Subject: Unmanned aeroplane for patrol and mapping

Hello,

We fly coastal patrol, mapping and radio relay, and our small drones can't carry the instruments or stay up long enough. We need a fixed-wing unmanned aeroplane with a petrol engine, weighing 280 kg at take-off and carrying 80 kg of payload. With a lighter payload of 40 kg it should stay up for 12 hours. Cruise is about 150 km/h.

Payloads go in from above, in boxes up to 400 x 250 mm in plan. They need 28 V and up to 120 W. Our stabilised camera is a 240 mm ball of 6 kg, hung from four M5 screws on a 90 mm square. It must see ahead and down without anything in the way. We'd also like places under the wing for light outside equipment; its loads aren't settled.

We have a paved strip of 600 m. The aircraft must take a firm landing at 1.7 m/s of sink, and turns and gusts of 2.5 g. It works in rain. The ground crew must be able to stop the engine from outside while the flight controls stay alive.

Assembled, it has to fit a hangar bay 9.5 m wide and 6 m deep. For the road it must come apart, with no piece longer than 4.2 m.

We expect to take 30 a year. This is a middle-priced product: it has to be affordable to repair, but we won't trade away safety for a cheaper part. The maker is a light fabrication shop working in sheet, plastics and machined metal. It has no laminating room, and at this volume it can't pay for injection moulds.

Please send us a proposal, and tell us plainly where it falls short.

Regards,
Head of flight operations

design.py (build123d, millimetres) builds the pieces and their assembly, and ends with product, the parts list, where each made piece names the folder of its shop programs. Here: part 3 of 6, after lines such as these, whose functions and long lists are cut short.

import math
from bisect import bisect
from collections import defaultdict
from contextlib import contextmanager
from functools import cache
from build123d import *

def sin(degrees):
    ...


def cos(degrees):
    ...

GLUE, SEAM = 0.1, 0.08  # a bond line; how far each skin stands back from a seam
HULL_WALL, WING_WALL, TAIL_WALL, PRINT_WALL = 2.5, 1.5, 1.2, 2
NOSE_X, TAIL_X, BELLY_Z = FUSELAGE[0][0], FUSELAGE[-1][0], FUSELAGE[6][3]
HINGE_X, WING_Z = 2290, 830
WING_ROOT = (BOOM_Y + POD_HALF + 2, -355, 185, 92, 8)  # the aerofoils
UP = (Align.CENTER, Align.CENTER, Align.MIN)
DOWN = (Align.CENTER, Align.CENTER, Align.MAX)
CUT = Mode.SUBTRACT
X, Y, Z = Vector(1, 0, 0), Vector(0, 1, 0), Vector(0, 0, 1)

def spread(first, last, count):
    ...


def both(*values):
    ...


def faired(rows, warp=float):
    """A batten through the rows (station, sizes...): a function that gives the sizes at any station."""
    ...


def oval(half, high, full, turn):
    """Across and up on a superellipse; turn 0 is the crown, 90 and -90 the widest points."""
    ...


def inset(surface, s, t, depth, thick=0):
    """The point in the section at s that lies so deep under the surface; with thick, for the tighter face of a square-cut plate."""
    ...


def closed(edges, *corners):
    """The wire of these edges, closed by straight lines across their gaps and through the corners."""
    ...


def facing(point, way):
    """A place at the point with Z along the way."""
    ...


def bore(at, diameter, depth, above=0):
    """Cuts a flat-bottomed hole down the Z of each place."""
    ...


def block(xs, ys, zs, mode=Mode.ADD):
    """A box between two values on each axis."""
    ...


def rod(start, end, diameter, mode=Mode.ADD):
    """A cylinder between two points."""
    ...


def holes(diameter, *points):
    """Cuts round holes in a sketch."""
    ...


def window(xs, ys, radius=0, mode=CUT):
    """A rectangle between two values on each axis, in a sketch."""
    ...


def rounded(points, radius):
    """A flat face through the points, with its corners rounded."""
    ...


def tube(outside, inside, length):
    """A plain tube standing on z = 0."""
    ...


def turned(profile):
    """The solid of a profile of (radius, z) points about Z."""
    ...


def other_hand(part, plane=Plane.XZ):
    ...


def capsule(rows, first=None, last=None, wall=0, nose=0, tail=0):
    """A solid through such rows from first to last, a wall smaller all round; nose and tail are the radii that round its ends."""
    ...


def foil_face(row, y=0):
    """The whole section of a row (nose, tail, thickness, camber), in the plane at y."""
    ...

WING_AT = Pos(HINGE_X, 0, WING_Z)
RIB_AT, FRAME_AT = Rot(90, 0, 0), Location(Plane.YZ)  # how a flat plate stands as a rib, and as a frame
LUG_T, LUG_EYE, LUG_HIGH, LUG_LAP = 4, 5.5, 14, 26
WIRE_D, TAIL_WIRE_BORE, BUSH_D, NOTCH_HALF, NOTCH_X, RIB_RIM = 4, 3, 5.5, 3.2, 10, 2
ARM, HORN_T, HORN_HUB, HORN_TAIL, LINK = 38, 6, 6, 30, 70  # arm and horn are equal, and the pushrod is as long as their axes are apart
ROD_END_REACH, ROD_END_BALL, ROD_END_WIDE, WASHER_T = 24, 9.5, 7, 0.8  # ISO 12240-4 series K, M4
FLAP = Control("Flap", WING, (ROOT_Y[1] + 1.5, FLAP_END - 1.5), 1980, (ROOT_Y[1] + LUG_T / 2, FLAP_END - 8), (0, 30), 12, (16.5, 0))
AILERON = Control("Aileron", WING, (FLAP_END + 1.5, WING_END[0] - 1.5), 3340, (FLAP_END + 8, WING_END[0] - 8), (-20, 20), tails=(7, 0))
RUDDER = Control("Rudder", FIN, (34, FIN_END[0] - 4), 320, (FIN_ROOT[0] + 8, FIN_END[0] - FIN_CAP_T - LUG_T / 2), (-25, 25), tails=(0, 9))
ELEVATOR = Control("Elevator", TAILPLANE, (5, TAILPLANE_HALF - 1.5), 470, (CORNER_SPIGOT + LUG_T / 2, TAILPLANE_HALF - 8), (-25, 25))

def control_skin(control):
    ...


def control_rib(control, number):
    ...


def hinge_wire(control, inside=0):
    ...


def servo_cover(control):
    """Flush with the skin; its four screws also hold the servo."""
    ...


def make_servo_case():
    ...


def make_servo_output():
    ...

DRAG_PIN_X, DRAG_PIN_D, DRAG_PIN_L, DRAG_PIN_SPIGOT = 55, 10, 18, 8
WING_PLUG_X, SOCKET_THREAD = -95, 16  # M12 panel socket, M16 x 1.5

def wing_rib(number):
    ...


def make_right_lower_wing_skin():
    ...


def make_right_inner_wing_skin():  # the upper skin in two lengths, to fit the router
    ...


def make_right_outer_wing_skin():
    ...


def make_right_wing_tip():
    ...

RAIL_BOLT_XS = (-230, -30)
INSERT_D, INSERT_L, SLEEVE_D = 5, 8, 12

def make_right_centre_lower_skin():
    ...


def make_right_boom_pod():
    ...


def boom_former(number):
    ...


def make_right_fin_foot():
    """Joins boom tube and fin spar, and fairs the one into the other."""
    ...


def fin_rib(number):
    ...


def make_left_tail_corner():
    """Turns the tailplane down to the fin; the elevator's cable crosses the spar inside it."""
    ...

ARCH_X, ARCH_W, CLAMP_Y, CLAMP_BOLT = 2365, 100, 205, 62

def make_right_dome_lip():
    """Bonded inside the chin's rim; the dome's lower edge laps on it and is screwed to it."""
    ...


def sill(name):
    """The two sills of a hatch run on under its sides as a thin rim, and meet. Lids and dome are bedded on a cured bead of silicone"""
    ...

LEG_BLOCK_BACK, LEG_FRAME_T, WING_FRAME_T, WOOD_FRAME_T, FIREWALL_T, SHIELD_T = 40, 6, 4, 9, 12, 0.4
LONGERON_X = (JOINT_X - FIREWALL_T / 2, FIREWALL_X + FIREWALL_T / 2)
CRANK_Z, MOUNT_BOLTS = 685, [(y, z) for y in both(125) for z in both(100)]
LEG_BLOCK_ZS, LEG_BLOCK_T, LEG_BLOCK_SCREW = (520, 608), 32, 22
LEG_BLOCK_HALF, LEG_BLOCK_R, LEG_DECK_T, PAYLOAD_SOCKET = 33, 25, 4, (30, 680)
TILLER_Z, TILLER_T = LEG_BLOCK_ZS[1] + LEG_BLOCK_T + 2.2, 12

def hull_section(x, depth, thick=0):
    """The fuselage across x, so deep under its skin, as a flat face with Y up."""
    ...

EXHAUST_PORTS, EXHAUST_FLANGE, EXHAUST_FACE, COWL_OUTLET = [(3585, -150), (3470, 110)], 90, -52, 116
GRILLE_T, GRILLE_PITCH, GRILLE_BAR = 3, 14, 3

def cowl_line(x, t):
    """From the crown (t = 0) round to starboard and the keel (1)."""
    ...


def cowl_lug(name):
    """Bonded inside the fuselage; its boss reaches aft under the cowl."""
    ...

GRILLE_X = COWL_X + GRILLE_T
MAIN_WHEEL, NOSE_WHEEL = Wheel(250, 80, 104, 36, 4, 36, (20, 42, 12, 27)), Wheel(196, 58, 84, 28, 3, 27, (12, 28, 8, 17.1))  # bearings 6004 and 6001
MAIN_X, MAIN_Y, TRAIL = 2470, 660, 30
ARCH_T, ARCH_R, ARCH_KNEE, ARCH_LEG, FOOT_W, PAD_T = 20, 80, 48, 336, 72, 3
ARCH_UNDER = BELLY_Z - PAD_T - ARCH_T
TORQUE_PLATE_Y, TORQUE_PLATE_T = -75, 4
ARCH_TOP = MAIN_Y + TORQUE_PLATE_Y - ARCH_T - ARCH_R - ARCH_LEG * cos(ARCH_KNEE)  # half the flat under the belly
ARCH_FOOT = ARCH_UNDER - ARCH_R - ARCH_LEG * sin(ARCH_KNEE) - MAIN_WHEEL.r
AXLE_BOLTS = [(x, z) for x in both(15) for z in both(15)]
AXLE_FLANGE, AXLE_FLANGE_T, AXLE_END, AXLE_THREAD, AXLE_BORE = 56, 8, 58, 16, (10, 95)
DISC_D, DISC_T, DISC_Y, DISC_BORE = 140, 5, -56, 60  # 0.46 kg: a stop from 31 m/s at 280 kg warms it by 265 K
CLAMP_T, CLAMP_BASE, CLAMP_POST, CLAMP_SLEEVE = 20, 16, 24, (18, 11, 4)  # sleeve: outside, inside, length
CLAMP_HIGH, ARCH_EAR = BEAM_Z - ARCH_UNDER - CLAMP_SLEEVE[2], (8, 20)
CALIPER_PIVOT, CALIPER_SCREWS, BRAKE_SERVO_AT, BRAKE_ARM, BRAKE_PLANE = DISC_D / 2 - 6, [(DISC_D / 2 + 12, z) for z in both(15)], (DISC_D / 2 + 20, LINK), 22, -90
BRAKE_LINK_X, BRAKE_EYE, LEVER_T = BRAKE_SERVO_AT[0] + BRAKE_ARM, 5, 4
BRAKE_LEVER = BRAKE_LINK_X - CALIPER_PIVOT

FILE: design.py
HOBBY_CASE, HOBBY_W, HOBBY_UP, HOBBY_DOWN, HOBBY_EAR_T, HOBBY_SPLINE = (-30.3, 10.1), 20, 10, 26.7, 2.5, 5.9  # the standard servo case
HOBBY_HOLES, HOBBY_TOP = [(x, y) for x in (-34.85, 14.65) for y in both(5)], 15.4


def folded(flats, bends, thick, radius):
    """A strip that is alike on both sides of y = 0 and bends down at each joint. flats: (face, length along Y, x at its far end); bends: angles."""
    solids, at = [], Location()
    for (face, length, xs), angle in zip(flats, [*bends, 0]):
        solids.append(at * Solid.extrude(face, Z * thick))
        if angle:
            end = Face(Wire.make_polygon([(xs[0], length, 0), (xs[1], length, 0), (xs[1], length, thick), (xs[0], length, thick)]))
            solids.append(at * Solid.revolve(end, angle, Axis((0, length, -radius), -X)))
            at = at * Pos(0, length, -radius) * Rot(-angle, 0, 0) * Pos(0, 0, radius)
    return solids + [solid.mirror(Plane.XZ) for solid in solids]


def flat(near, far, length, round_end=False):
    """One flat of such a strip, between two ranges of x."""
    corners = [Vector(far[0], length), Vector(near[0], 0), Vector(near[1], 0), Vector(far[1], length)]
    edges = [Edge.make_line(a, b) for a, b in zip(corners, corners[1:])]
    if round_end:
        edges.append(Edge.make_three_point_arc(corners[-1], (sum(far) / 2, length + (far[1] - far[0]) / 2), corners[0]))
    return Face(closed(edges)), length, far


def arch_flats():
    top, foot = both(ARCH_W / 2), [MAIN_X - ARCH_X + x for x in both(FOOT_W / 2)]
    middle, inboard = flat(top, top, ARCH_TOP), CLAMP_Y - CLAMP_T / 2 - 0.2
    ear = rounded([(top[0] + 10, inboard), (top[0] - ARCH_EAR[0], inboard), (top[0] - ARCH_EAR[0], inboard - ARCH_EAR[1] / 2), (top[0] + 10, inboard - 2 * ARCH_EAR[1])], 2)
    with BuildSketch() as eared:  # an ear against each clamp keeps the arch from sliding sideways
        add([middle[0], ear])
    return [(eared.face(), *middle[1:]), flat(top, foot, ARCH_LEG), flat(foot, foot, ARCH_FOOT, True)]


ARCH_BENDS = (ARCH_KNEE, 90 - ARCH_KNEE)
ARCH_HOLES = [facing((MAIN_X - ARCH_X + x, side * (MAIN_Y + TORQUE_PLATE_Y), MAIN_WHEEL.r - ARCH_UNDER + z), Y * side) for side in (1, -1) for x, z in AXLE_BOLTS]


def make_gear_arch():
    with BuildPart() as arch:
        add(folded(arch_flats(), ARCH_BENDS, ARCH_T, ARCH_R))
        bore(ARCH_HOLES, 6.4, ARCH_T)
    return arch.part


def make_gear_pad():
    with BuildPart() as pad:
        with BuildSketch():
            RectangleRounded(ARCH_W, 40, 5)
        extrude(amount=PAD_T / 2, both=True)
    return pad.part


def make_gear_clamp():
    """Its posts seat on the gear beam through sleeves, which take the bolts' preload and leave the pad squeezed by a sixth."""
    half, high = ARCH_W / 2 + CLAMP_POST, CLAMP_HIGH
    with BuildPart() as clamp:
        with BuildSketch():
            window(both(half), (-CLAMP_BASE, high), 3, Mode.ADD)
            window(both(ARCH_W / 2 + 0.3), (0, high + 1))
            holes(5, *((x, 2.5) for x in both(ARCH_W / 2 + 0.3)))  # relief at the corners
        extrude(amount=CLAMP_T / 2, both=True)
        bore([facing((x, -CLAMP_BASE, 0), -Y) for x in both(CLAMP_BOLT)], 10.5, CLAMP_BASE + high)
    return clamp.part


def make_clamp_sleeve():
    return tube(*CLAMP_SLEEVE)


AXLE_FLANGE_Y = TORQUE_PLATE_Y + TORQUE_PLATE_T
AXLE_PROFILE = [(AXLE_FLANGE / 2, AXLE_FLANGE_Y), (AXLE_FLANGE / 2, AXLE_FLANGE_Y + AXLE_FLANGE_T), (13, AXLE_FLANGE_Y + AXLE_FLANGE_T), (13, -MAIN_WHEEL.half),
                (MAIN_WHEEL.bearing[0] / 2, -MAIN_WHEEL.half), (MAIN_WHEEL.bearing[0] / 2, MAIN_WHEEL.half - 4.5), (MAIN_WHEEL.bearing[0] / 2 - 0.5, MAIN_WHEEL.half - 4),
                (6.6, MAIN_WHEEL.half - 4), (6.6, MAIN_WHEEL.half - 0.5), (AXLE_THREAD / 2, MAIN_WHEEL.half - 0.5), (AXLE_THREAD / 2, AXLE_END - 1.5), (AXLE_THREAD / 2 - 1.5, AXLE_END)]


def make_stub_axle():
    with BuildPart() as axle:
        add(turned([(0, AXLE_FLANGE_Y), *AXLE_PROFILE, (0, AXLE_END)]))
        bore([Pos(x, z, AXLE_FLANGE_Y + AXLE_FLANGE_T) for x, z in AXLE_BOLTS], 6, AXLE_FLANGE_T)
        bore(Pos(0, 0, AXLE_END), 6, 18)
        bore(facing((0, 0, AXLE_FLANGE_Y), -Z), *AXLE_BORE)
    return axle.part


def make_main_bearing_spacer():
    return tube(25, MAIN_WHEEL.bearing[0] + 0.5, 2 * MAIN_WHEEL.seat)


DISC_CARRIER_L, DISC_CARRIER_D = -MAIN_WHEEL.half - DISC_Y - DISC_T, 84


def make_disc_carrier():
    with BuildPart() as carrier:
        add(tube(DISC_CARRIER_D, DISC_BORE, DISC_CARRIER_L))
        bore([Pos(x, y, DISC_CARRIER_L) for x, y in MAIN_WHEEL.bolts], 5.3, DISC_CARRIER_L)
    return carrier.part


def make_brake_disc():
    with BuildPart() as disc:
        with BuildSketch():
            Circle(DISC_D / 2)
            holes(DISC_BORE, (0, 0))
            holes(5.3, *MAIN_WHEEL.bolts)
            with PolarLocations(DISC_D / 2 - 9, 18):
                Circle(3, mode=CUT)
        extrude(amount=DISC_T / 2, both=True)
    return disc.part


def make_torque_plate():
    """Between leg and axle; it carries the caliper and its servo."""
    x, z = BRAKE_SERVO_AT
    with BuildPart() as plate:
        with BuildSketch():
            add(rounded([(-27, -27), (x + 4, -27), (x + 4, 16), (x + 18, 28), (x + 18, 94), (x - 20, 94), (x - 40, 27), (-27, 27)], 8))
            holes(6.4, *AXLE_BOLTS, *CALIPER_SCREWS)
            window((CALIPER_PIVOT - 6.5, x + 20), both(6.5), 6)
            window((x - HOBBY_W / 2 - 0.3, x + HOBBY_W / 2 + 0.3), (z + HOBBY_CASE[0] - 0.3, z + HOBBY_CASE[1] + 0.3))
            holes(4, *((x + dx, z + dz) for dz, dx in HOBBY_HOLES))
        extrude(amount=TORQUE_PLATE_T / 2, both=True)
    return plate.part


def make_caliper():
    with BuildPart() as caliper:
        block((DISC_D / 2 - 15, DISC_D / 2 + 22), (AXLE_FLANGE_Y, -43), both(22))
        fillet(caliper.edges().filter_by(Axis.Y), 6)
        block((0, DISC_D / 2 + 2), (DISC_Y - 0.4, DISC_Y + DISC_T + 0.4), (-30, 30), CUT)
        bore([facing((x, AXLE_FLANGE_Y, z), -Y) for x, z in CALIPER_SCREWS], 6, 14)
        bore(facing((CALIPER_PIVOT, AXLE_FLANGE_Y, 0), -Y), 10.1, 9)
    return caliper.part


def brake_lever_plate(hub, length):
    with BuildSketch() as plate:
        Polygon((0, -hub), (length, -BRAKE_EYE), (length, BRAKE_EYE), (0, hub), align=None)
        Circle(hub)
        with Locations((length, 0)):
            Circle(BRAKE_EYE)
        holes(4, (length, 0))
    return plate.sketch


def make_caliper_lever():
    with BuildPart() as lever:
        extrude(Pos(CALIPER_PIVOT, BRAKE_PLANE, 0) * RIB_AT * brake_lever_plate(8, BRAKE_LEVER), LEVER_T / 2, both=True)
        rod((CALIPER_PIVOT, BRAKE_PLANE, 0), (CALIPER_PIVOT, AXLE_FLANGE_Y + 8.95, 0), 10)
    return lever.part


def make_small_servo_case():
    with BuildPart() as case:
        block(HOBBY_CASE, both(HOBBY_W / 2), (-HOBBY_DOWN, HOBBY_UP))
        fillet(case.edges().filter_by(Axis.Z), 1)
        with BuildSketch():
            window((HOBBY_CASE[0] - 7.05, HOBBY_CASE[1] + 7.05), both(HOBBY_W / 2), 1.6, Mode.ADD)
            holes(4.4, *HOBBY_HOLES)
        extrude(amount=HOBBY_EAR_T)
        rod((0, 0, HOBBY_UP), (0, 0, HOBBY_UP + 1.6), 13)
        bore(Pos(0, 0, HOBBY_UP + 1.6), HOBBY_SPLINE + 0.1, 8)
    return case.part


def make_throttle_servo_output():
    with BuildPart() as output:
        rod((0, 0, HOBBY_UP - 6.35), (0, 0, HOBBY_TOP), HOBBY_SPLINE)
    return output.part


def make_brake_servo_output():
    with BuildPart() as output:
        extrude(Pos(0, 0, TORQUE_PLATE_Y - BRAKE_PLANE) * brake_lever_plate(6, BRAKE_ARM), LEVER_T / 2, both=True)
        add(make_throttle_servo_output())
    return output.part


HUB_CAP_R, HUB_CAP_FOOT = 48, MAIN_WHEEL.half + 1.5


def make_hub_cap():
    with BuildPart() as cap:
        add(turned([(HUB_CAP_R, HUB_CAP_FOOT), (HUB_CAP_R - 1, AXLE_END + 3), (3.2, AXLE_END + 3), (3.2, AXLE_END), (HUB_CAP_R - 10, AXLE_END), (HUB_CAP_R - 3.5, AXLE_END - 7), (HUB_CAP_R - 2.5, HUB_CAP_FOOT)]))
        fillet(cap.edges().group_by(Axis.Z)[-1].sort_by(SortBy.RADIUS)[-1], 9)
    return cap.part


# ---------------------------------------------------------------- nose gear, in a frame on the runway under its axis; its inside

LEG_Z, LEG_D, LEG_JOURNAL, LEG_BORE, PISTON_D, STROKE = (305, 670), 52, 40, 34, 30, 60
THRUST_D, THRUST_H, THRUST_SEAT = 60, 13, 3  # thrust ball bearing 51108
SHOULDER_Z = LEG_BLOCK_ZS[0] + THRUST_SEAT - THRUST_H
COLLAR_T, COLLAR_SEAT, COLLAR_R, UPPER_COLLAR_Z, LAMP_STUD = 20, 46, 32, LEG_Z[0] + 5, 8
WIPER_D, WIPER_H, GUIDE_D, GUIDE_L = 40, 5, 38, 30
SNAP_T, SNAP_W, SNAP_GAP, SNAP_GROOVE_D, SNAP_GROOVE_W = 1.5, 2.3, 6, 39, 1.6  # snap ring SB 38, which has no lugs to touch the piston
SNAP_Z = LEG_Z[0] + WIPER_H + 2
GUIDE_Z = SNAP_Z + 2
FORK_T, FORK_HALF, FORK_TOP, FORK_SCREW, CROWN_PIN_L = 6, 40, 220, 20, 70
BUMPER_T = LEG_Z[0] - FORK_TOP - COLLAR_T - STROKE
PISTON_TOP, PISTON_BORE, PLUG_H = 425, (20, 170), 30
SCISSOR_X, SCISSOR_L, SCISSOR_T, SCISSOR_EYE, EAR_W, SHOULDER_L = 43, 58, 10, 9, 12, 10.2
LEG_PIN_Z, LEG_PIN_L, TILLER_R = TILLER_Z + TILLER_T / 2, 55, 28
LAMP_AT = (-12, 100, 312)
LEG_OUTSIDE = [(COLLAR_SEAT / 2 - 0.5, LEG_Z[0]), (COLLAR_SEAT / 2, LEG_Z[0] + 0.5), (COLLAR_SEAT / 2, UPPER_COLLAR_Z + COLLAR_T), (LEG_D / 2, UPPER_COLLAR_Z + COLLAR_T), (LEG_D / 2, 472),
               (THRUST_D / 2 + 1, 477), (THRUST_D / 2 + 1, SHOULDER_Z), (LEG_JOURNAL / 2 - 0.02, SHOULDER_Z), (LEG_JOURNAL / 2 - 0.02, LEG_Z[1] - 1), (LEG_JOURNAL / 2 - 1.02, LEG_Z[1])]
PISTON_PROFILE = [(PISTON_D / 2 - 1.02, FORK_TOP), (PISTON_D / 2 - 0.02, FORK_TOP + 2), (PISTON_D / 2 - 0.02, GUIDE_Z + GUIDE_L), (LEG_BORE / 2 - 0.1, GUIDE_Z + GUIDE_L),
                  (LEG_BORE / 2 - 0.1, PISTON_TOP - 0.5), (LEG_BORE / 2 - 0.6, PISTON_TOP)]
GUIDE_SEAT = GUIDE_D / 2  # H7, for a bush of ISO 2795 that is sold r7 and closes to H7; the bush also stops the piston, and the snap ring keeps it in
LEG_SEATS = [(WIPER_D / 2, LEG_Z[0]), (WIPER_D / 2, LEG_Z[0] + WIPER_H), (GUIDE_SEAT, LEG_Z[0] + WIPER_H), (GUIDE_SEAT, GUIDE_Z + GUIDE_L), (LEG_BORE / 2, GUIDE_Z + GUIDE_L)]
# The nose's share of a sink of 1.9 m/s is 139 J: the spring takes 77 J in its stroke, and the damper inside it 70 J.
DAMPER_D, DAMPER_L, DAMPER_EYE, DAMPER_ROD, DAMPER_STUD = 18, 125, 12, 8, 9
STRUT_SPRING = dict(wire=6, outer=32, active_coils=21, free_length=221, fitted_length=LEG_Z[1] - PLUG_H - PISTON_TOP)


def make_nose_leg():
    with BuildPart() as leg:
        add(turned([*LEG_OUTSIDE, (LEG_BORE / 2, LEG_Z[1]), *LEG_SEATS[::-1]]))
        rod((0, 0, SNAP_Z), (0, 0, SNAP_Z + SNAP_GROOVE_W), SNAP_GROOVE_D, CUT)
        rod((-30, 0, LEG_PIN_Z), (30, 0, LEG_PIN_Z), 6, CUT)
    return leg.part


def make_piston():
    with BuildPart() as piston:
        add(turned([(0, FORK_TOP), *PISTON_PROFILE, (0, PISTON_TOP)]))
        rod((0, -20, FORK_TOP + COLLAR_T / 2), (0, 20, FORK_TOP + COLLAR_T / 2), 8, CUT)
        bore(Pos(0, 0, PISTON_TOP), 6, DAMPER_STUD + 3)
        bore(facing((0, 0, FORK_TOP), -Z), *PISTON_BORE)
    return piston.part


def make_damper_body():
    """Its eye stands in the leg's plug, on the cross pin."""
    top = LEG_Z[1] - PLUG_H
    with BuildPart() as body:
        rod((0, 0, top - DAMPER_L), (0, 0, top), DAMPER_D)
        rod((0, 0, top), (0, 0, LEG_PIN_Z + 7), DAMPER_EYE)
        rod((-10, 0, LEG_PIN_Z), (10, 0, LEG_PIN_Z), 6.05, CUT)
        bore(facing((0, 0, top - DAMPER_L), -Z), DAMPER_ROD + 0.1, STROKE + 25)
    return body.part

def make_damper_rod():
    with BuildPart() as part:
        rod((0, 0, PISTON_TOP), (0, 0, LEG_Z[1] - PLUG_H - DAMPER_L + 20), DAMPER_ROD)
        rod((0, 0, PISTON_TOP - DAMPER_STUD), (0, 0, PISTON_TOP), 6)
    return part.part


def make_strut_spring():
    return tube(STRUT_SPRING["outer"], STRUT_SPRING["outer"] - 2 * STRUT_SPRING["wire"], STRUT_SPRING["fitted_length"])


LEG_PLUG_PROFILE = [(LEG_BORE / 2 - 0.55, 0), (LEG_BORE / 2 - 0.05, 0.5), (LEG_BORE / 2 - 0.05, PLUG_H)]


def make_leg_plug():
    z = LEG_PIN_Z - LEG_Z[1] + PLUG_H
    with BuildPart() as plug:
        add(turned([(0, 0), *LEG_PLUG_PROFILE, (0, PLUG_H)]))
        bore(Pos(0, 0, PLUG_H), DAMPER_EYE + 0.2, PLUG_H)
        rod((-30, 0, z), (30, 0, z), 6, CUT)
    return plug.part


def make_leg_pin():
    return tube(6, 0, LEG_PIN_L)


def make_tiller():
    with BuildPart() as tiller:
        with BuildSketch() as plan:
            Circle(TILLER_R)
            with Locations((0, ARM / 2)):
                SlotCenterToCenter(ARM, 14, 90)
            fillet([v for v in plan.vertices() if 20 < v.Y < TILLER_R], 8)
            holes(LEG_JOURNAL + 0.1, (0, 0))
            holes(4, (0, ARM))
        extrude(amount=TILLER_T / 2, both=True)
        rod((-30, 0, 0), (30, 0, 0), 6, CUT)
    return tiller.part


LEG_BUSH_D = 44


def make_leg_block():
    with BuildPart() as part:
        block((-LEG_BLOCK_HALF, LEG_BLOCK_BACK), both(LEG_BLOCK_HALF), (0, LEG_BLOCK_T))
        fillet(part.edges().filter_by(Axis.Z).group_by(Axis.X)[0], LEG_BLOCK_R)
        bore(Pos(0, 0, LEG_BLOCK_T), LEG_BUSH_D, LEG_BLOCK_T)
        bore(facing((0, 0, 0), -Z), THRUST_D + 0.2, THRUST_SEAT)
        bore([facing((LEG_BLOCK_BACK, y, LEG_BLOCK_T / 2), X) for y in both(LEG_BLOCK_SCREW)], 8, 19)
    return part.part


def make_leg_bush():
    return flanged_bush(LEG_JOURNAL + 0.04, LEG_BUSH_D, 30, 52, 2)


def make_piston_bush():
    return tube(GUIDE_D + 0.045, PISTON_D + 0.02, GUIDE_L)


def make_snap_ring():
    with BuildPart() as ring:
        add(tube(SNAP_GROOVE_D, SNAP_GROOVE_D - 2 * SNAP_W, SNAP_T))
        block((0, SNAP_GROOVE_D), both(SNAP_GAP / 2), (0, SNAP_T), CUT)
    return ring.part


def make_wiper():
    """Its lip is drawn free."""
    return tube(WIPER_D, PISTON_D - 1, WIPER_H)


def make_thrust_shaft_washer():
    return tube(THRUST_D - 0.5, LEG_JOURNAL, 4)


def make_thrust_housing_washer():
    """With its cage of balls."""
    with BuildPart() as washer:
        add(Pos(0, 0, THRUST_H - 4) * tube(THRUST_D, LEG_JOURNAL + 2, 4))
        add(Pos(0, 0, 4.02) * tube(THRUST_D - 5, LEG_JOURNAL + 5, THRUST_H - 8))
    return washer.part


def collar(outline, inside, ear_side):
    """A block round the leg, with one ear for a scissor link."""
    with BuildPart() as part:
        with BuildSketch() as plan:
            add(outline)
            window((0, SCISSOR_X + SCISSOR_EYE), (0, ear_side * EAR_W), 1, Mode.ADD)
            fillet([v for v in plan.vertices() if 0 < v.X < COLLAR_R + 1 and abs(v.Y) < EAR_W + 0.1], 3.2)
            holes(inside, (0, 0))
        extrude(amount=COLLAR_T / 2, both=True)
        rod((SCISSOR_X, 0, 0), (SCISSOR_X, ear_side * EAR_W, 0), 6, CUT)
    return part.part


def make_upper_collar():
    with BuildPart() as part:
        add(collar(Face(Wire.make_circle(COLLAR_R)), COLLAR_SEAT + 0.2, 1))
        bore(facing((-COLLAR_R, 0, 0), -X), 6, 11, above=1)
        bore(facing((0, COLLAR_R, 0), Y), 8, 11, above=1)
    return part.part


FORK_SCREWS = [facing((x, side * FORK_HALF, 0), Y * side) for side in (1, -1) for x in both(FORK_SCREW)]


def make_fork_crown():
    """The fork's plates keep its cross pin in."""
    with BuildPart() as crown:
        add(collar(rounded([(-COLLAR_R, -FORK_HALF), (COLLAR_R, -FORK_HALF), (COLLAR_R, FORK_HALF), (-COLLAR_R, FORK_HALF)], 3), PISTON_D + 0.1, -1))
        rod((0, -FORK_HALF, 0), (0, FORK_HALF, 0), 8, CUT)
        bore(FORK_SCREWS, 6, 16)
    return crown.part


def make_crown_pin():
    return tube(8, 0, CROWN_PIN_L)


def scissor_link(knee):
    with BuildPart() as link:
        with BuildSketch():
            with Locations((SCISSOR_L / 2, 0)):
                SlotCenterToCenter(SCISSOR_L, 2 * SCISSOR_EYE - 2)
            holes(8.05, (0, 0))
            holes(knee, (SCISSOR_L, 0))
        extrude(amount=SCISSOR_T / 2, both=True)
    return link.part


def make_upper_link():
    return scissor_link(8.05)


def make_lower_link():
    return scissor_link(6)


def make_shoulder_screw():
    with BuildPart() as screw:
        add(turned([(0, -21), (3, -21), (3, -SHOULDER_L), (3.98, -SHOULDER_L), (3.98, 0), (6.5, 0), (6.5, 5.5), (0, 5.5)]))
        add(hexagon(4, 2.2, 5.5), mode=CUT)
    return screw.part


def make_set_screw(d, length):
    with BuildPart() as screw:
        Cylinder(d / 2, length, align=DOWN)
        add(hexagon(d / 2, -0.52 * d, 0), mode=CUT)
    return screw.part


def make_bump_ring():
    with BuildPart() as ring:
        with BuildSketch():
            Circle(COLLAR_SEAT / 2)
            holes(PISTON_D + 0.2, (0, 0))
        extrude(amount=BUMPER_T / 2, both=True)
    return ring.part


def make_fork_plate():
    """Drawn from the crown's middle, with Y up."""
    axle, eye = (TRAIL, NOSE_WHEEL.r - FORK_TOP - COLLAR_T / 2), 20
    with BuildPart() as plate:
        with BuildSketch():
            add(rounded([(-COLLAR_R, COLLAR_T / 2), (-COLLAR_R, -COLLAR_T), (axle[0] - eye, axle[1] - 4), (axle[0] + eye, axle[1] - 4), (COLLAR_R, -COLLAR_T), (COLLAR_R, COLLAR_T / 2)], 4))
            with Locations(axle):
                Circle(eye)
            holes(6.4, *((x, 0) for x in both(FORK_SCREW)))
            holes(12.2, axle)
        extrude(amount=FORK_T / 2, both=True)
    return plate.part


def make_nose_bearing_spacer():
    return tube(16, 13, 2 * NOSE_WHEEL.seat)


def make_nose_axle_spacer():
    return tube(16, 13, FORK_HALF - NOSE_WHEEL.half)


def make_taxi_lamp():
    """Its stud screws into the upper collar."""
    x, y, z = LAMP_AT
    stud_z = UPPER_COLLAR_Z + COLLAR_T / 2
    with BuildPart() as lamp:
        add(facing((x, y, z), X) * turned([(0, -22), (30, -22), (34, -28), (46, -28), (50, -22), (50, 0), (42, 22), (26, 34), (0, 36)]))
        rod((0, COLLAR_R, stud_z), (0, y, stud_z), 16)
        rod((0, COLLAR_R - LAMP_STUD, stud_z), (0, COLLAR_R, stud_z), 8)
    return lamp.part


# ---------------------------------------------------------------- engine, in a frame on its crank; mount and inside

MOUNT_BASE_X, MOUNT_BASE_T, MOUNT_RING_X, MOUNT_RING_T, STRUT_D, STRUT_WALL = LONGERON_X[1] + SHIELD_T, 3, 3286, 4, 16, 1.5
ISOLATORS, ISOLATOR_D, ISOLATOR_H = [(y, z) for y in both(90) for z in both(62)], 40, 30
STRUT_FEET, STRUT_LEAN = [(126, 62), (84, 100)], (32, 35)  # on the base; each head lies so much nearer the crank
STRUT_RISE = MOUNT_RING_X - MOUNT_BASE_X - MOUNT_BASE_T
STRUT_L, STRUT_MITRE = math.hypot(STRUT_RISE, *STRUT_LEAN), math.degrees(math.atan(math.hypot(*STRUT_LEAN) / STRUT_RISE))
ENGINE_X = MOUNT_RING_X + MOUNT_RING_T + ISOLATOR_H
CYLINDERS = [(3400, -1), (3505, -1), (3420, 1), (3525, 1)]
THROTTLE_X, THROTTLE_Z, THROTTLE_SERVO_X = 3460, 95, 3402
CRANKCASE_TOP = 58
BAFFLE_X, BAFFLE_T, BAFFLE_R, BAFFLE_GAP, BAFFLE_WALL_HALF = (3347, 3648), 1, 1.5, 4, 110  # the gap lets the engine shake
BAFFLE_SCREWS, BAFFLE_HOLE, BAFFLE_LEADS = [(x, y) for x in (3357, 3570) for y in both(18)], 16, (32, -10, -56)
PROP_X, PROP_D, PROP_HUB, PROP_HUB_L, PROP_PILOT, PROP_POSE, CRUSH_T = 3680, 960, 110, 56, 25, 3, 6
PROP_BOLTS = [(37.5 * cos(turn), 37.5 * sin(turn)) for turn in range(30, 360, 60)]
# Blade rows: radius, chord, pitch angle, thickness, fullness of the section, how far its thickest place lies ahead, camber
# Standing, the blade holds the engine to about 5300 rpm, which is Mach 0.78 at the tip.
BLADE = [(-45, 104, -3, 61, 4.2, 0, 0), (0, 112, 0, 62, 4.5, 0, 0), (45, 104, 3, 61, 4.2, 0, 0), (90, 80, 22, 44, 2.7, 0.1, 0), (130, 76, 33, 25, 2.1, 0.4, 1), (180, 82, 29.5, 14, 2, 0.6, 2.2),
         (250, 82, 22.5, 9, 2, 0.65, 2), (330, 72, 17.5, 6, 2, 0.65, 1.4), (410, 54, 14, 4, 2, 0.65, 0.9), (455, 36, 13, 2.8, 2, 0.6, 0.5), (PROP_D / 2, 20, 12, 2, 2, 0.5, 0.2)]
CAN_D, CAN_WALL, CAN_LENGTHS, CAN_FLANGE_T, CONE_L = 60, 1, (159, 91), 3, 35
CAN_SCREWS = [(38 * cos(turn), 38 * sin(turn)) for turn in (60, 180, 300)]
CROSS_D, CROSS_DROP, CROSS_SEAT, STUB_D, STUB_L = 30, 63, 24, 20, 70
CROSS_L = round(math.dist(*EXHAUST_PORTS) - 2 * CROSS_SEAT)
CROSS_TURN = math.degrees(math.atan2(EXHAUST_PORTS[1][1] - EXHAUST_PORTS[0][1], EXHAUST_PORTS[1][0] - EXHAUST_PORTS[0][0]))
CAN_PLACES = [Pos(x, y, EXHAUST_FACE) * Rot(0, 0, CROSS_TURN + turn) for (x, y), turn in zip(EXHAUST_PORTS, (0, 180))]
CONE_OUTSIDE, CONE_INSIDE = [(CAN_D / 2, 0), (CAN_D / 2, 5), (21, CONE_L)], [(19, CONE_L), (CAN_D / 2 - 2, 5), (CAN_D / 2 - 2, 0)]


def make_mount_base():
    with BuildPart() as base:
        with BuildSketch():
            RectangleRounded(278, 226, 13)
            RectangleRounded(230, 178, 25, mode=CUT)
            holes(10.5, *MOUNT_BOLTS)
        extrude(amount=MOUNT_BASE_T / 2, both=True)
    return base.part


def make_mount_ring():
    with BuildPart() as ring:
        with BuildSketch():
            RectangleRounded(224, 168, 22)
            SlotOverall(160, 122, mode=CUT)
            holes(8.5, *ISOLATORS)
        extrude(amount=MOUNT_RING_T / 2, both=True)
    return ring.part


def make_mount_strut():
    """Both ends are mitred alike."""
    with BuildPart() as strut:
        add(Pos(0, 0, -20) * tube(STRUT_D, STRUT_D - 2 * STRUT_WALL, STRUT_L + 40))
        for z, keep in ((0, Keep.TOP), (STRUT_L, Keep.BOTTOM)):
            split(bisect_by=Plane((0, 0, z), z_dir=(-sin(STRUT_MITRE), 0, cos(STRUT_MITRE))), keep=keep)
    return strut.part


def make_isolator():
    r = ISOLATOR_D / 2
    with BuildPart() as part:
        add(turned([(0, -20), (4, -20), (4, 0), (r, 0), (r, 2), (r - 2, ISOLATOR_H / 2), (r, ISOLATOR_H - 2), (r, ISOLATOR_H), (4, ISOLATOR_H), (4, ISOLATOR_H - 10), (0, ISOLATOR_H - 10)]))
    return part.part


def crank_journal(play):
    return facing((0, 0, 0), X) * turned([(0, 3590 - play), (26 + play, 3590 - play), (26 + play, 3600 + play), (20 + play, 3600 + play), (20 + play, PROP_X - 10), (0, PROP_X - 10)])


def make_engine():
    face = THROTTLE_SERVO_X + HOBBY_EAR_T
    with BuildPart() as engine:
        block((ENGINE_X + 10, 3590), both(62), both(CRANKCASE_TOP))
        fillet(engine.edges().filter_by(Axis.X), 25)
        add(facing((0, 0, 0), X) * turned([(0, 3590), (55, 3590), (36, 3650), (36, PROP_X - 18), (0, PROP_X - 18)]))
        with BuildSketch(Plane.YZ.offset(ENGINE_X)):
            RectangleRounded(220, 164, 20)
        extrude(amount=22)
        rod((ENGINE_X - 70, 0, 0), (ENGINE_X, 0, 0), 110)  # starter-generator
        for x, side in CYLINDERS:
            fins = [point for y in range(70, 170, 12) for point in ((30, y), (45, y), (45, y + 4), (30, y + 4))]
            add(facing((x, 0, 0), Y * side) * turned([(0, 40), (30, 40), *fins, (30, 178), (9, 178), (9, 196), (0, 196)]))
        for (x, y), place in zip(EXHAUST_PORTS, CAN_PLACES):
            rod((x, y, EXHAUST_FACE), (x, y, EXHAUST_FACE + 14), EXHAUST_FLANGE)
            block((3385, max(x + 20, 3540)), (0.8 * y - 20, 0.8 * y + 20), (EXHAUST_FACE + 4, -20))
            bore([place * facing((dx, dy, 0), -Z) for dx, dy in CAN_SCREWS], 5, 12)
            bore(facing((x, y, EXHAUST_FACE), -Z), 44, 10)
        rod((THROTTLE_X, 0, 50), (THROTTLE_X, 0, 116), 56)
        add(Pos(THROTTLE_X, 0, 116) * turned([(0, 0), (48, 0), (48, 21), (43, 26), (0, 26)]))  # air filter
        block((face, face + 6), (-44, 24), (50, THROTTLE_Z + 17))  # the throttle servo's bracket
        block((face, face + 6), (HOBBY_CASE[0] - 0.3, HOBBY_CASE[1] + 0.3), (THROTTLE_Z - HOBBY_W / 2 - 0.3, THROTTLE_Z + HOBBY_W / 2 + 0.3), CUT)
        bore([facing((face, y, THROTTLE_Z + z), -X) for y, z in HOBBY_HOLES], 4, 6)
        rod((THROTTLE_X - 30, 0, THROTTLE_Z), (THROTTLE_X + 22, 0, THROTTLE_Z), 8.1, CUT)
        bore([facing((ENGINE_X, y, z), -X) for y, z in ISOLATORS], 8, 22)
        bore([Pos(x, y, CRANKCASE_TOP) for x, y in BAFFLE_SCREWS], 5, 12)
        add(crank_journal(0.05), mode=CUT)
    return engine.part


def baffle_deck():
    """Fills the cowl over the cylinders, with a window above each."""
    def half_width(x):
        low, high = 0.05, 0.5
        for _ in range(20):
            t = (low + high) / 2
            low, high = (t, high) if inset(cowl_line, x, t, PRINT_WALL + BAFFLE_GAP).Z > CRANK_Z + CRANKCASE_TOP + BAFFLE_T else (low, t)
        return round(inset(cowl_line, x, t, PRINT_WALL + BAFFLE_GAP).Y)

    first = GRILLE_X + GRILLE_T / 2 + BAFFLE_GAP
    edge = [(BAFFLE_X[0], BAFFLE_WALL_HALF), (first, BAFFLE_WALL_HALF), *((x, half_width(x)) for x in spread(first, BAFFLE_X[1], 9))]
    with BuildSketch() as deck:
        Polygon(*((x, -y) for x, y in edge), *edge[::-1], align=None)
        window((THROTTLE_SERVO_X - 2, THROTTLE_X + 50), both(49.5), 3)
        for x, side in CYLINDERS:
            window((x - 33, x + 33), (side * 68, side * 158), 10)
        holes(5.5, *BAFFLE_SCREWS)
        holes(14, (3372, BAFFLE_LEADS[0]))
    return deck.sketch


def baffle_wall():
    """Stands up from the deck's front edge, and closes the fuselage; drawn from the deck's underside, with Y up."""
    with BuildSketch() as wall:
        add(Pos(0, -CRANK_Z - CRANKCASE_TOP) * hull_section(TAIL_X, HULL_WALL + BAFFLE_GAP))
        window(both(BAFFLE_WALL_HALF), (BAFFLE_R + BAFFLE_T, 200), mode=Mode.INTERSECT)
        holes(BAFFLE_HOLE, *((y, THROTTLE_Z + 2 - CRANKCASE_TOP) for y in BAFFLE_LEADS))
    return wall.sketch


def make_baffle():
    """All the air of the top inlet has to go down through the fins; that of the side inlets washes the heads."""
    with BuildPart() as baffle:
        extrude(baffle_deck(), BAFFLE_T, dir=Z)
        extrude(Plane.YZ.offset(BAFFLE_X[0] - BAFFLE_R) * baffle_wall(), BAFFLE_T, dir=-X)
        with BuildSketch(Plane.YZ.offset(BAFFLE_X[0])):
            window(both(BAFFLE_WALL_HALF), (0, BAFFLE_T), mode=Mode.ADD)
        revolve(axis=Axis((BAFFLE_X[0], 0, BAFFLE_R + BAFFLE_T), Y), revolution_arc=90)
    return baffle.part


def make_crankshaft():
    with BuildPart() as crank:
        add(crank_journal(0))
        rod((PROP_X - 15, 0, 0), (PROP_X, 0, 0), PROP_HUB)
        rod((PROP_X, 0, 0), (PROP_X + 20, 0, 0), PROP_PILOT - 0.1)
        bore([facing((PROP_X, y, z), X) for y, z in PROP_BOLTS], 8, 15)
    return crank.part


def make_throttle_spindle():
    socket = THROTTLE_SERVO_X + HOBBY_UP + 2
    with BuildPart() as spindle:
        rod((socket, 0, THROTTLE_Z), (THROTTLE_X + 21.95, 0, THROTTLE_Z), 8)
        rod((socket, 0, THROTTLE_Z), (THROTTLE_X - 28.2, 0, THROTTLE_Z), 14)
        rod((socket, 0, THROTTLE_Z), (THROTTLE_SERVO_X + HOBBY_TOP, 0, THROTTLE_Z), HOBBY_SPLINE, CUT)
    return spindle.part


def blade_section(r):
    """The section at this radius; a negative one lies on the other blade."""
    chord, angle, thick, full, ahead, camber = faired(BLADE)(abs(r))
    side, points = math.copysign(1, r), []
    for turn in range(0, 360, 12):
        u, v = oval(side, 1, full, turn)
        u, v = chord / 2 * u, thick / 2 * v * (1 + ahead * u) - camber * (1 - u * u)
        points.append(Vector(r, side * (u * cos(angle) + v * sin(angle)), v * cos(angle) - u * sin(angle) + PROP_HUB_L / 2))
    return Wire([Edge.make_spline(points, periodic=True, parameters=list(range(len(points) + 1)))])


def make_propeller():
    with BuildPart() as propeller:
        add(Solid.make_loft([blade_section(r) for r in spread(-PROP_D / 2, PROP_D / 2, 49)]))
        block(both(PROP_D), both(PROP_HUB), (0, PROP_HUB_L), Mode.INTERSECT)
        bore(Pos(0, 0, PROP_HUB_L), PROP_PILOT, PROP_HUB_L)
        bore([Pos(x, y, PROP_HUB_L) for x, y in PROP_BOLTS], 8.2, PROP_HUB_L)
    return propeller.part


def make_crush_plate():
    with BuildPart() as plate:
        with BuildSketch():
            Circle(PROP_HUB / 2 - 2)
            holes(PROP_PILOT, (0, 0))
            holes(8.4, *PROP_BOLTS)
        extrude(amount=CRUSH_T / 2, both=True)
    return plate.part


def make_exhaust_flange():
    with BuildPart() as flange:
        with BuildSketch():
            Circle(EXHAUST_FLANGE / 2)
            holes(44, (0, 0))
            holes(5.5, *CAN_SCREWS)
        extrude(amount=CAN_FLANGE_T / 2, both=True)
    return flange.part


def silencer(length):
    """Hangs from z = 0."""
    with BuildPart() as can:
        add(Pos(0, 0, -length) * tube(CAN_D, CAN_D - 2 * CAN_WALL, length))
        bore(facing((CAN_D / 2, 0, -CROSS_DROP), X), CROSS_D + 0.2, CAN_D / 2, above=1)
    return can.part


def make_long_silencer():
    return silencer(CAN_LENGTHS[0])


def make_short_silencer():
    return silencer(CAN_LENGTHS[1])


def make_exhaust_cone():
    with BuildPart() as cone:
        add(turned(CONE_OUTSIDE + CONE_INSIDE))
    return cone.part


def make_balance_pipe():
    with BuildPart() as pipe:
        add(tube(CROSS_D, CROSS_D - 2 * CAN_WALL, CROSS_L))
        bore(facing((CROSS_D / 2, 0, CROSS_L / 2), X), STUB_D + 0.2, CROSS_D / 2, above=1)
    return pipe.part


def make_exhaust_stub():
    return tube(STUB_D, STUB_D - 2 * CAN_WALL, STUB_L)


# ---------------------------------------------------------------- underwing rails: fixed shapes, each about its own y = 0

PYLON_W, PYLON_H, PYLON_WALL, PYLON_TOP = 40, 56, 1.2, 775
PYLON_LOW = PYLON_TOP - PYLON_H
PYLON_XS, RAIL_X, RAIL_Z = [(1720, 2310), (1950, 2300)], (1620, 2310), (662, 708)
SADDLE_X, FITTING_HALF, BOSS_X, BOSS_T = (2030, 2272), 27, 1935, 8
PYLON_BOLTS = [HINGE_X + x for x in RAIL_BOLT_XS]
BOSS_PROFILE = [(3.2, 0), (22, 0), (22, BOSS_T - 1), (21, BOSS_T), (15, BOSS_T), (15, 3), (3.2, 3)]


def box_section(xs, zs):
    block(xs, both(PYLON_W / 2), zs)
    block(xs, both(PYLON_W / 2 - PYLON_WALL), (zs[0] + PYLON_WALL, zs[1] - PYLON_WALL), CUT)


def box_socket(xs, zs):
    block(xs, both(PYLON_W / 2 + GLUE), (zs[0] - GLUE, zs[1] + GLUE), CUT)


def pylon(xs):
    with BuildPart() as part:
        box_section(xs, (PYLON_LOW, PYLON_TOP))
        bore([Pos(x, 0, PYLON_TOP) for x in PYLON_BOLTS], 6.4, PYLON_WALL)
        bore([Pos(x, 0, PYLON_LOW + PYLON_WALL) for x in PYLON_BOLTS], 13, PYLON_WALL)
        if xs[0] < BOSS_X:
            bore(facing((BOSS_X, PYLON_W / 2, PYLON_TOP - PYLON_H / 2), Y), 6.4, PYLON_W)
    return part.part


def make_inner_pylon():
    return pylon(PYLON_XS[0])


def make_outer_pylon():
    return pylon(PYLON_XS[1])


def make_lower_rail():
    with BuildPart() as rail:
        box_section(RAIL_X, RAIL_Z)
    return rail.part


def make_pylon_saddle():
    with BuildPart() as saddle:
        with BuildSketch(Plane.XY.offset(PYLON_TOP)):
            window(SADDLE_X, both(PYLON_W / 2 - 1), 6, Mode.ADD)
        extrude(amount=40)
        add(WING_AT * Pos(0, 0, -0.1) * Solid.extrude(foil_face(WING_ROOT[1:], -30), Y * 60), mode=CUT)
        block((PYLON_BOLTS[0] + 15, PYLON_BOLTS[1] - 15), both(PYLON_W / 2 - 6), (PYLON_TOP, WING_Z), CUT)
        bore([Pos(x, 0, WING_Z) for x in PYLON_BOLTS], 6.6, 60)
    return saddle.part


def make_pylon_boss():
    with BuildPart() as boss:
        add(turned(BOSS_PROFILE))
    return boss.part


def fitting(points, half=FITTING_HALF, corner=9, edge=6):
    """A side outline (x, z) given width, with all edges rounded."""
    solid = Solid.extrude(Pos(0, -half) * RIB_AT * rounded(points, corner), Y * (2 * half))
    return solid.fillet(edge, [e for e in solid.edges() if abs(abs(e.center().Y) - half) < 1e-6])


def make_rail_nose():
    nose = [(1460, 22, 655, 703, 2.4), (1530, 27, 652, 716, 3), (1650, 27, 654, 717, 4.5)]
    with BuildPart() as part:
        add(capsule(nose, nose=20))
        add(fitting([(1575, 700), (1618, 784), (1762, 784), (1762, 712), (1640, 712), (1640, 700)], FITTING_HALF - 1, 5, 3))
        add(fitting([(1535, 670), (1610, 670), (1610, 622), (1668, 622), (1660, 578), (1525, 578)], 16, 8, 5))
        for side in (1, -1):
            add(Pos(0, side * (PYLON_W / 2 + 2.2)) * fitting([(1630, 661), (1790, 661), (1790, 668), (1630, 682)], 2, 2, 0.8))
        box_socket((PYLON_XS[0][0], 1800), (PYLON_LOW, PYLON_TOP))
        box_socket((RAIL_X[0], 1800), RAIL_Z)
        add(capsule(nose, 1464, 1616, wall=2.5, nose=12), mode=CUT)
        add(fitting([(1578, 698), (1620, 782), (1717, 782), (1717, 717), (1617, 717), (1617, 698)], FITTING_HALF - 4, 3, 2), mode=CUT)
        add(fitting([(1537, 672), (1608, 672), (1608, 620), (1665, 620), (1658, 580), (1528, 580)], 14, 6, 3), mode=CUT)
        block((1560, RAIL_X[0]), both(15), (668, 702), CUT)
        block((1700, PYLON_XS[0][0]), both(17), (724, 772), CUT)
    return part.part


def make_rail_tail():
    with BuildPart() as part:
        add(fitting([(2274, 790), (2380, 790), (2386, 728), (2350, 716), (2350, 698), (2405, 690), (2385, 634), (2274, 644)]))
        box_socket((2260, PYLON_XS[0][1]), (PYLON_LOW, PYLON_TOP))
        box_socket((2260, RAIL_X[1]), RAIL_Z)
        add(fitting([(2312, 788), (2378, 788), (2384, 729), (2348, 717), (2348, 696), (2402, 688), (2383, 637), (2312, 643)], FITTING_HALF - 2, 7, 4), mode=CUT)
        for zs in ((724, 770), (668, 702)):
            block((2300, 2320), both(16), zs, CUT)
    return part.part


def make_pylon_collar():
    with BuildPart() as part:
        add(fitting([(2015, 786), (2032, 786), (2040, 776), (2152, 776), (2140, 710), (2008, 710)], corner=6, edge=4))
        box_socket((2000, 2160), (PYLON_LOW, 800))
    return part.part


def make_pylon_tail():
    with BuildPart() as part:
        add(fitting([(2215, 730), (2250, 776), (2335, 776), (2335, 740), (2296, 712), (2230, 712)], corner=5, edge=3))
        add(fitting([(2262, 716), (2296, 716), (2288, 690), (2302, 652), (2245, 652), (2236, 668), (2266, 690)], 17, 4, 3))
        box_socket((2200, PYLON_XS[1][1] + GLUE), (PYLON_LOW, 800))
        add(fitting([(2303, 773), (2332, 773), (2332, 742), (2303, 721)], FITTING_HALF - 3, 3, 2), mode=CUT)
        add(fitting([(2265, 724), (2294, 724), (2285, 690), (2298, 655), (2247, 655), (2240, 667), (2269, 688)], 14, 2, 1), mode=CUT)
        block((2296, 2306), both(10), (735, 760), CUT)  # the powder's way out
    return part.part


def make_pylon_cap():
    x, inside = PYLON_XS[1][0], PYLON_W / 2 - PYLON_WALL - GLUE
    with BuildPart() as cap:
        add(fitting([(x - 42, PYLON_TOP), (x, PYLON_TOP), (x, PYLON_LOW), (x - 30, PYLON_LOW)], PYLON_W / 2, 3, 2))
        block((x, x + 15), both(inside), (PYLON_LOW + PYLON_WALL + GLUE, PYLON_TOP - PYLON_WALL - GLUE))
        block((x - 25, x + 15), both(inside - 3), (PYLON_LOW + 6, PYLON_TOP - 6), CUT)
    return cap.part


# ---------------------------------------------------------------- the members of each family of pieces

def make_flap_skin_a():
    return control_skin(FLAP)


def make_flap_skin_b():
    return other_hand(control_skin(FLAP), Plane.XY)


def make_flap_root_rib():
    return control_rib(FLAP, 0)


def make_flap_drive_rib():
    return control_rib(FLAP, 1)


def make_flap_end_rib():
    return control_rib(FLAP, 2)


def make_flap_wire():
    return hinge_wire(FLAP)


def make_flap_servo_case():
    return make_servo_case()


def make_flap_servo_output():
    return make_servo_output()


def make_right_flap_servo_cover():
    return servo_cover(FLAP)


def make_left_flap_servo_cover():
    return other_hand(servo_cover(FLAP))


def make_aileron_skin_a():
    return control_skin(AILERON)


def make_aileron_skin_b():
    return other_hand(control_skin(AILERON), Plane.XY)


def make_aileron_root_rib():
    return control_rib(AILERON, 0)


def make_aileron_drive_rib():
    return control_rib(AILERON, 1)


def make_aileron_end_rib():
    return control_rib(AILERON, 2)


def make_aileron_wire():
    return hinge_wire(AILERON)


def make_right_aileron_servo_cover():
    return servo_cover(AILERON)


def make_left_aileron_servo_cover():
    return other_hand(servo_cover(AILERON))


def make_rudder_skin_a():
    return control_skin(RUDDER)


def make_rudder_skin_b():
    return other_hand(control_skin(RUDDER), Plane.XY)


def make_rudder_root_rib():
    return control_rib(RUDDER, 0)


def make_rudder_drive_rib():
    return control_rib(RUDDER, 1)


def make_rudder_end_rib():
    return control_rib(RUDDER, 2)


def make_rudder_wire():
    return hinge_wire(RUDDER, TAIL_WIRE_BORE)


def make_rudder_servo_cover():
    return other_hand(servo_cover(RUDDER))


def make_elevator_skin_a():
    return control_skin(ELEVATOR)


def make_elevator_skin_b():
    return other_hand(control_skin(ELEVATOR), Plane.XY)


def make_elevator_root_rib():
    return control_rib(ELEVATOR, 0)


def make_elevator_drive_rib():
    return control_rib(ELEVATOR, 1)


def make_elevator_end_rib():
    return control_rib(ELEVATOR, 2)


def make_elevator_wire():
    return hinge_wire(ELEVATOR, TAIL_WIRE_BORE)


def make_left_elevator_servo_cover():
    return servo_cover(ELEVATOR)


def make_right_elevator_servo_cover():
    return other_hand(servo_cover(ELEVATOR))


def make_left_lower_wing_skin():
    return other_hand(make_right_lower_wing_skin())


def make_left_inner_wing_skin():
    return other_hand(make_right_inner_wing_skin())


def make_left_outer_wing_skin():
    return other_hand(make_right_outer_wing_skin())


def make_left_wing_tip():
    return other_hand(make_right_wing_tip())


def make_left_centre_lower_skin():
    return other_hand(make_right_centre_lower_skin())


def make_left_boom_pod():
    return other_hand(make_right_boom_pod())


def make_left_fin_foot():
    return other_hand(make_right_fin_foot())


def make_right_tail_corner():
    return other_hand(make_left_tail_corner())


def make_right_upper_cowl_lug():
    return cowl_lug("upper")


def make_left_upper_cowl_lug():
    return other_hand(cowl_lug("upper"))


def make_right_lower_cowl_lug():
    return cowl_lug("lower")


def make_left_lower_cowl_lug():
    return other_hand(cowl_lug("lower"))


def make_wing_rib_1():
    return wing_rib(1)


def make_wing_rib_2():
    return wing_rib(2)


def make_wing_rib_3():
    return wing_rib(3)


def make_wing_rib_4():
    return wing_rib(4)


def make_wing_rib_5():
    return wing_rib(5)


def make_wing_rib_6():
    return wing_rib(6)


def make_wing_rib_7():
    return wing_rib(7)


def make_wing_rib_8():
    return wing_rib(8)


def make_wing_rib_9():
    return wing_rib(9)


def make_wing_rib_10():
    return wing_rib(10)


def make_fin_rib_1():
    return fin_rib(1)


def make_fin_rib_2():
    return fin_rib(2)


def make_fin_rib_3():
    return fin_rib(3)


def make_boom_former_1():
    return boom_former(1)


def make_boom_former_2():
    return boom_former(2)


def make_boom_former_3():
    return boom_former(3)


def make_left_dome_lip():
    return other_hand(make_right_dome_lip())


def make_dome_front_sill():
    return sill("dome front")


def make_dome_rear_sill():
    return sill("dome rear")


def make_payload_front_sill():
    return sill("payload front")


def make_payload_rear_sill():
    return sill("payload rear")


def make_fairing_front_sill():
    return sill("fairing front")


def make_fairing_rear_sill():
    return sill("fairing rear")


def make_fuel_front_sill():
    return sill("fuel front")


def make_fuel_rear_sill():
    return sill("fuel rear")


# ---------------------------------------------------------------- standard parts

CAP_HEAD = {3: (5.5, 2.5), 4: (7, 3), 5: (8.5, 4), 6: (10, 5), 8: (13, 6), 10: (16, 8), 12: (18, 10)}  # head, key
BUTTON_HEAD = {4: (7.6, 2.2, 2.5), 6: (10.5, 3.3, 4)}  # head, height, key
HEX_HEAD = {10: (16, 6.4)}  # flats, height
WASHER = {4: (9, 4.3, WASHER_T), 6: (12, 6.4, 1.6), 8: (16, 8.4, 1.6), 10: (20, 10.5, 2)}  # outside, hole, thickness
LOCK_NUT = {5: (8, 4.7, 6.2), 6: (10, 5.2, 7), 8: (13, 6.8, 9.2), 10: (16, 8.4, 11.4), 12: (18, 10.8, 14.4), 16: (24, 14.8, 19.6)}  # flats, hexagon, height


def hexagon(flats, low, high):
    return Solid.extrude(Face(Wire.make_polygon([Vector(flats / 2 / cos(30), 0, low).rotate(Axis.Z, turn) for turn in range(0, 360, 60)])), Z * (high - low))


def make_cap_screw(d, length):
    head, key = CAP_HEAD[d]
    with BuildPart() as screw:
        add(turned([(0, -length), (d / 2 - 0.4, -length), (d / 2, 0.4 - length), (d / 2, 0), (head / 2, 0), (head / 2, 0.9 * d), (head / 2 - 0.1 * d, d), (0, d)]))
        add(hexagon(key, 0.45 * d, d), mode=CUT)
    return screw.part


def make_button_screw(d, length):
    head, high, key = BUTTON_HEAD[d]
    with BuildPart() as screw:
        add(turned([(0, -length), (d / 2 - 0.4, -length), (d / 2, 0.4 - length), (d / 2, 0), (head / 2, 0), (head / 2, 0.15 * high), (0.45 * head, 0.4 * high), (0.21 * head, high), (0, high)]))
        add(hexagon(key, 0.4 * high, high), mode=CUT)
    return screw.part


def make_hex_bolt(d, length):
    flats, high = HEX_HEAD[d]
    with BuildPart() as bolt:
        add(turned([(0, -length), (d / 2 - 0.4, -length), (d / 2, 0.4 - length), (d / 2, 0), (0, 0)]))
        add(hexagon(flats, 0, high))
    return bolt.part


def make_lock_nut(d):
    flats, low, high = LOCK_NUT[d]
    with BuildPart() as nut:
        add(hexagon(flats, 0, low))
        add(turned([(0, low), (0.47 * flats, low), (0.4 * flats, high), (0, high)]))
        Cylinder(d / 2, high, align=UP, mode=CUT)
    return nut.part


def make_jam_nut():
    with BuildPart() as nut:
        add(hexagon(7, 0, 2))
        Cylinder(2, 2, align=UP, mode=CUT)
    return nut.part


def make_washer(d):
    return tube(*WASHER[d])


PUSHROD_L = 40


def make_pushrod():
    with BuildPart() as part:
        Cylinder(2, PUSHROD_L, align=DOWN)
    return part.part


def make_insert():
    with BuildPart() as insert:
        Cylinder(INSERT_D / 2, INSERT_L, align=DOWN)
        Cylinder(2, INSERT_L, align=DOWN, mode=CUT)
    return insert.part


def flanged_bush(inside, outside, length, flange, flange_t):
    with BuildPart() as bush:
        add(turned([(inside / 2, flange_t - length), (outside / 2 - 0.3, flange_t - length), (outside / 2, flange_t - length + 0.5), (outside / 2, 0), (flange / 2, 0), (flange / 2, flange_t), (inside / 2, flange_t)]))
    return bush.part


def make_hinge_bush():
    return flanged_bush(WIRE_D + 0.05, BUSH_D, LUG_T, 9.5, 0.75)


def make_drag_pin_bush():
    return tube(DRAG_PIN_D + 2, DRAG_PIN_D, 15)


SOCKET_FACE, PLUG_L = 13, 33


def make_panel_socket():
    """M12, T-coded, with a thread M16 x 1.5 for its plate."""
    with BuildPart() as socket:
        add(hexagon(19, 0, 4))
        rod((0, 0, -9), (0, 0, 0), SOCKET_THREAD)
        rod((0, 0, 4), (0, 0, SOCKET_FACE), 15)
        bore(Pos(0, 0, SOCKET_FACE), 12, 9)
    return socket.part


def make_cable_plug():
    with BuildPart() as plug:
        add(turned([(0, -8.5), (6, -8.5), (6, 0), (10, 0), (10, 6), (9, 6), (9, PLUG_L - 8), (7, PLUG_L), (0, PLUG_L)]))
    return plug.part


# ---------------------------------------------------------------- putting it together
# Pieces are placed in the order of assembly; the same lines give the bodies, joins and joints.
# Screws in tapped metal have a locking patch to DIN 267-28, and all others a lock nut or an insert

PLACES, BODIES = defaultdict(list), defaultdict(list, airframe=[])
JOINS, JOINTS, LOOPS, STOPS, SPRINGS, DRIVES, ORDER = [], [], [], [], [], [], []
HERE, ALONG_X, ALONG_Y = Location(), Rot(0, 90, 0), Rot(-90, 0, 0)  # how a turned piece lies


def numbers(vector):
    return [round(value, 4) for value in vector]


def z_of(place):
    return Plane(place).z_dir


def twin(name):
    """The piece that takes this one's place on the other side."""
    for one, other in (("Right ", "Left "), ("Left ", "Right "), (" skin A", " skin B"), (" skin B", " skin A")):
        if one in name:
            return name.replace(one, other)
    return name

class Site:
    """A frame in which pieces are placed, or its mirror image on the other side of the aircraft."""

    def __init__(self, at=HERE, image=False, body="airframe", steps=ORDER):
        self.at, self.image, self.body, self.steps = at, image, body, steps

    def on(self, place=HERE, body=None, image=None):
        return Site(self.at * place, self.image if image is None else image, body or self.body, self.steps)

    def sides(self, place=HERE):
        return [self.on(place, image=image) for image in (False, True)]

    @property
    def side(self):
        return "left" if (self.at.position.Y < 0) != self.image else "right"

    def reflect(self, v):
        return Vector(v.X, -v.Y, v.Z) if self.image else v

    def point(self, *point):
        return numbers(self.reflect((self.at * Pos(*point)).position))

    def way(self, way):
        return numbers(self.reflect((self.at * Pos(way)).position - self.at.position))

    def seen(self, place):
        """A screw's place on this side."""
        return facing(self.point(*place.position), self.way(z_of(place)))

    def place(self, name, place=HERE, plain=Y):
        """Adds a copy. plain: the piece's own axis across which it, or it and its twin, are symmetric."""
        place = self.at * place
        if self.image:
            name, plane = twin(name), Plane(place)
            x, z = (self.reflect(way) * (-1 if axis == plain else 1) for way, axis in ((plane.x_dir, X), (plane.z_dir, Z)))
            place = Location(Plane(self.reflect(plane.origin), x, z))
        PLACES[name].append(place)
        BODIES[self.body].append(f"{name}-{len(PLACES[name])}")
        return BODIES[self.body][-1]

    def step(self, copies, *moves):
        """moves: the straight ways out, from its place."""
        step = {"put": copies}
        if len(moves) == 1:
            step.update({"from": self.way(moves[0].normalized()), "travel": round(moves[0].length, 1)})
        elif moves:
            step["path"] = [self.way(move) for move in moves]
        self.steps.append(step)

    def put(self, name, place=HERE, *moves, plain=Y, **joins):
        copy = self.place(name, place, plain)
        self.step([copy], *moves)
        join(copy, **joins)
        return copy

    def plate(self, name, place, *moves, **joins):
        return self.put(name, place, *moves, plain=Z, **joins)

    def fit(self, name, places, travel=None, **joins):
        """Screws, nuts and bushes, each down its own Z; those that lie alike go in together."""
        travel, ways = travel or int(name.rpartition("x")[2]) + 4, defaultdict(list)
        for place in places:
            ways[tuple(numbers(z_of(place)))].append(self.place(name, place))
        for way, copies in ways.items():
            self.step(copies, Vector(way) * travel)
            for copy in copies:
                join(copy, **joins)
        return [copy for copies in ways.values() for copy in copies]

    def washered(self, name, places, travel=None):
        """Screws with a washer under each head."""
        d = int(name.partition(" M")[2].partition("x")[0])
        self.fit(f"Washer M{d}", places, travel or 10)
        self.fit(name, [place * Pos(0, 0, WASHER[d][2]) for place in places], travel)

    @contextmanager
    def aside(self, name, *moves):
        """Builds a group on the bench, and then brings it in."""
        bench = Site(self.at, self.image, self.body, [])
        yield bench
        self.steps.append({"group": name, "steps": bench.steps})
        self.step(["@" + name], *moves)

    def axis(self, way):
        return [-value if self.image else value for value in self.way(way)]

    def joint(self, name, at, axis, on=None, kind="hinge", **words):
        """Starts a body on a joint of the same name."""
        JOINTS.append({"name": name, "type": kind, "on": on or self.body, "moves": name, "at": self.point(*at), "axis": self.axis(axis), **words})
        return self.on(body=name)


def join(copy, **kinds):
    for kind, others in kinds.items():
        JOINS.extend([copy, other, kind] for other in ([others] if isinstance(others, str) else others))
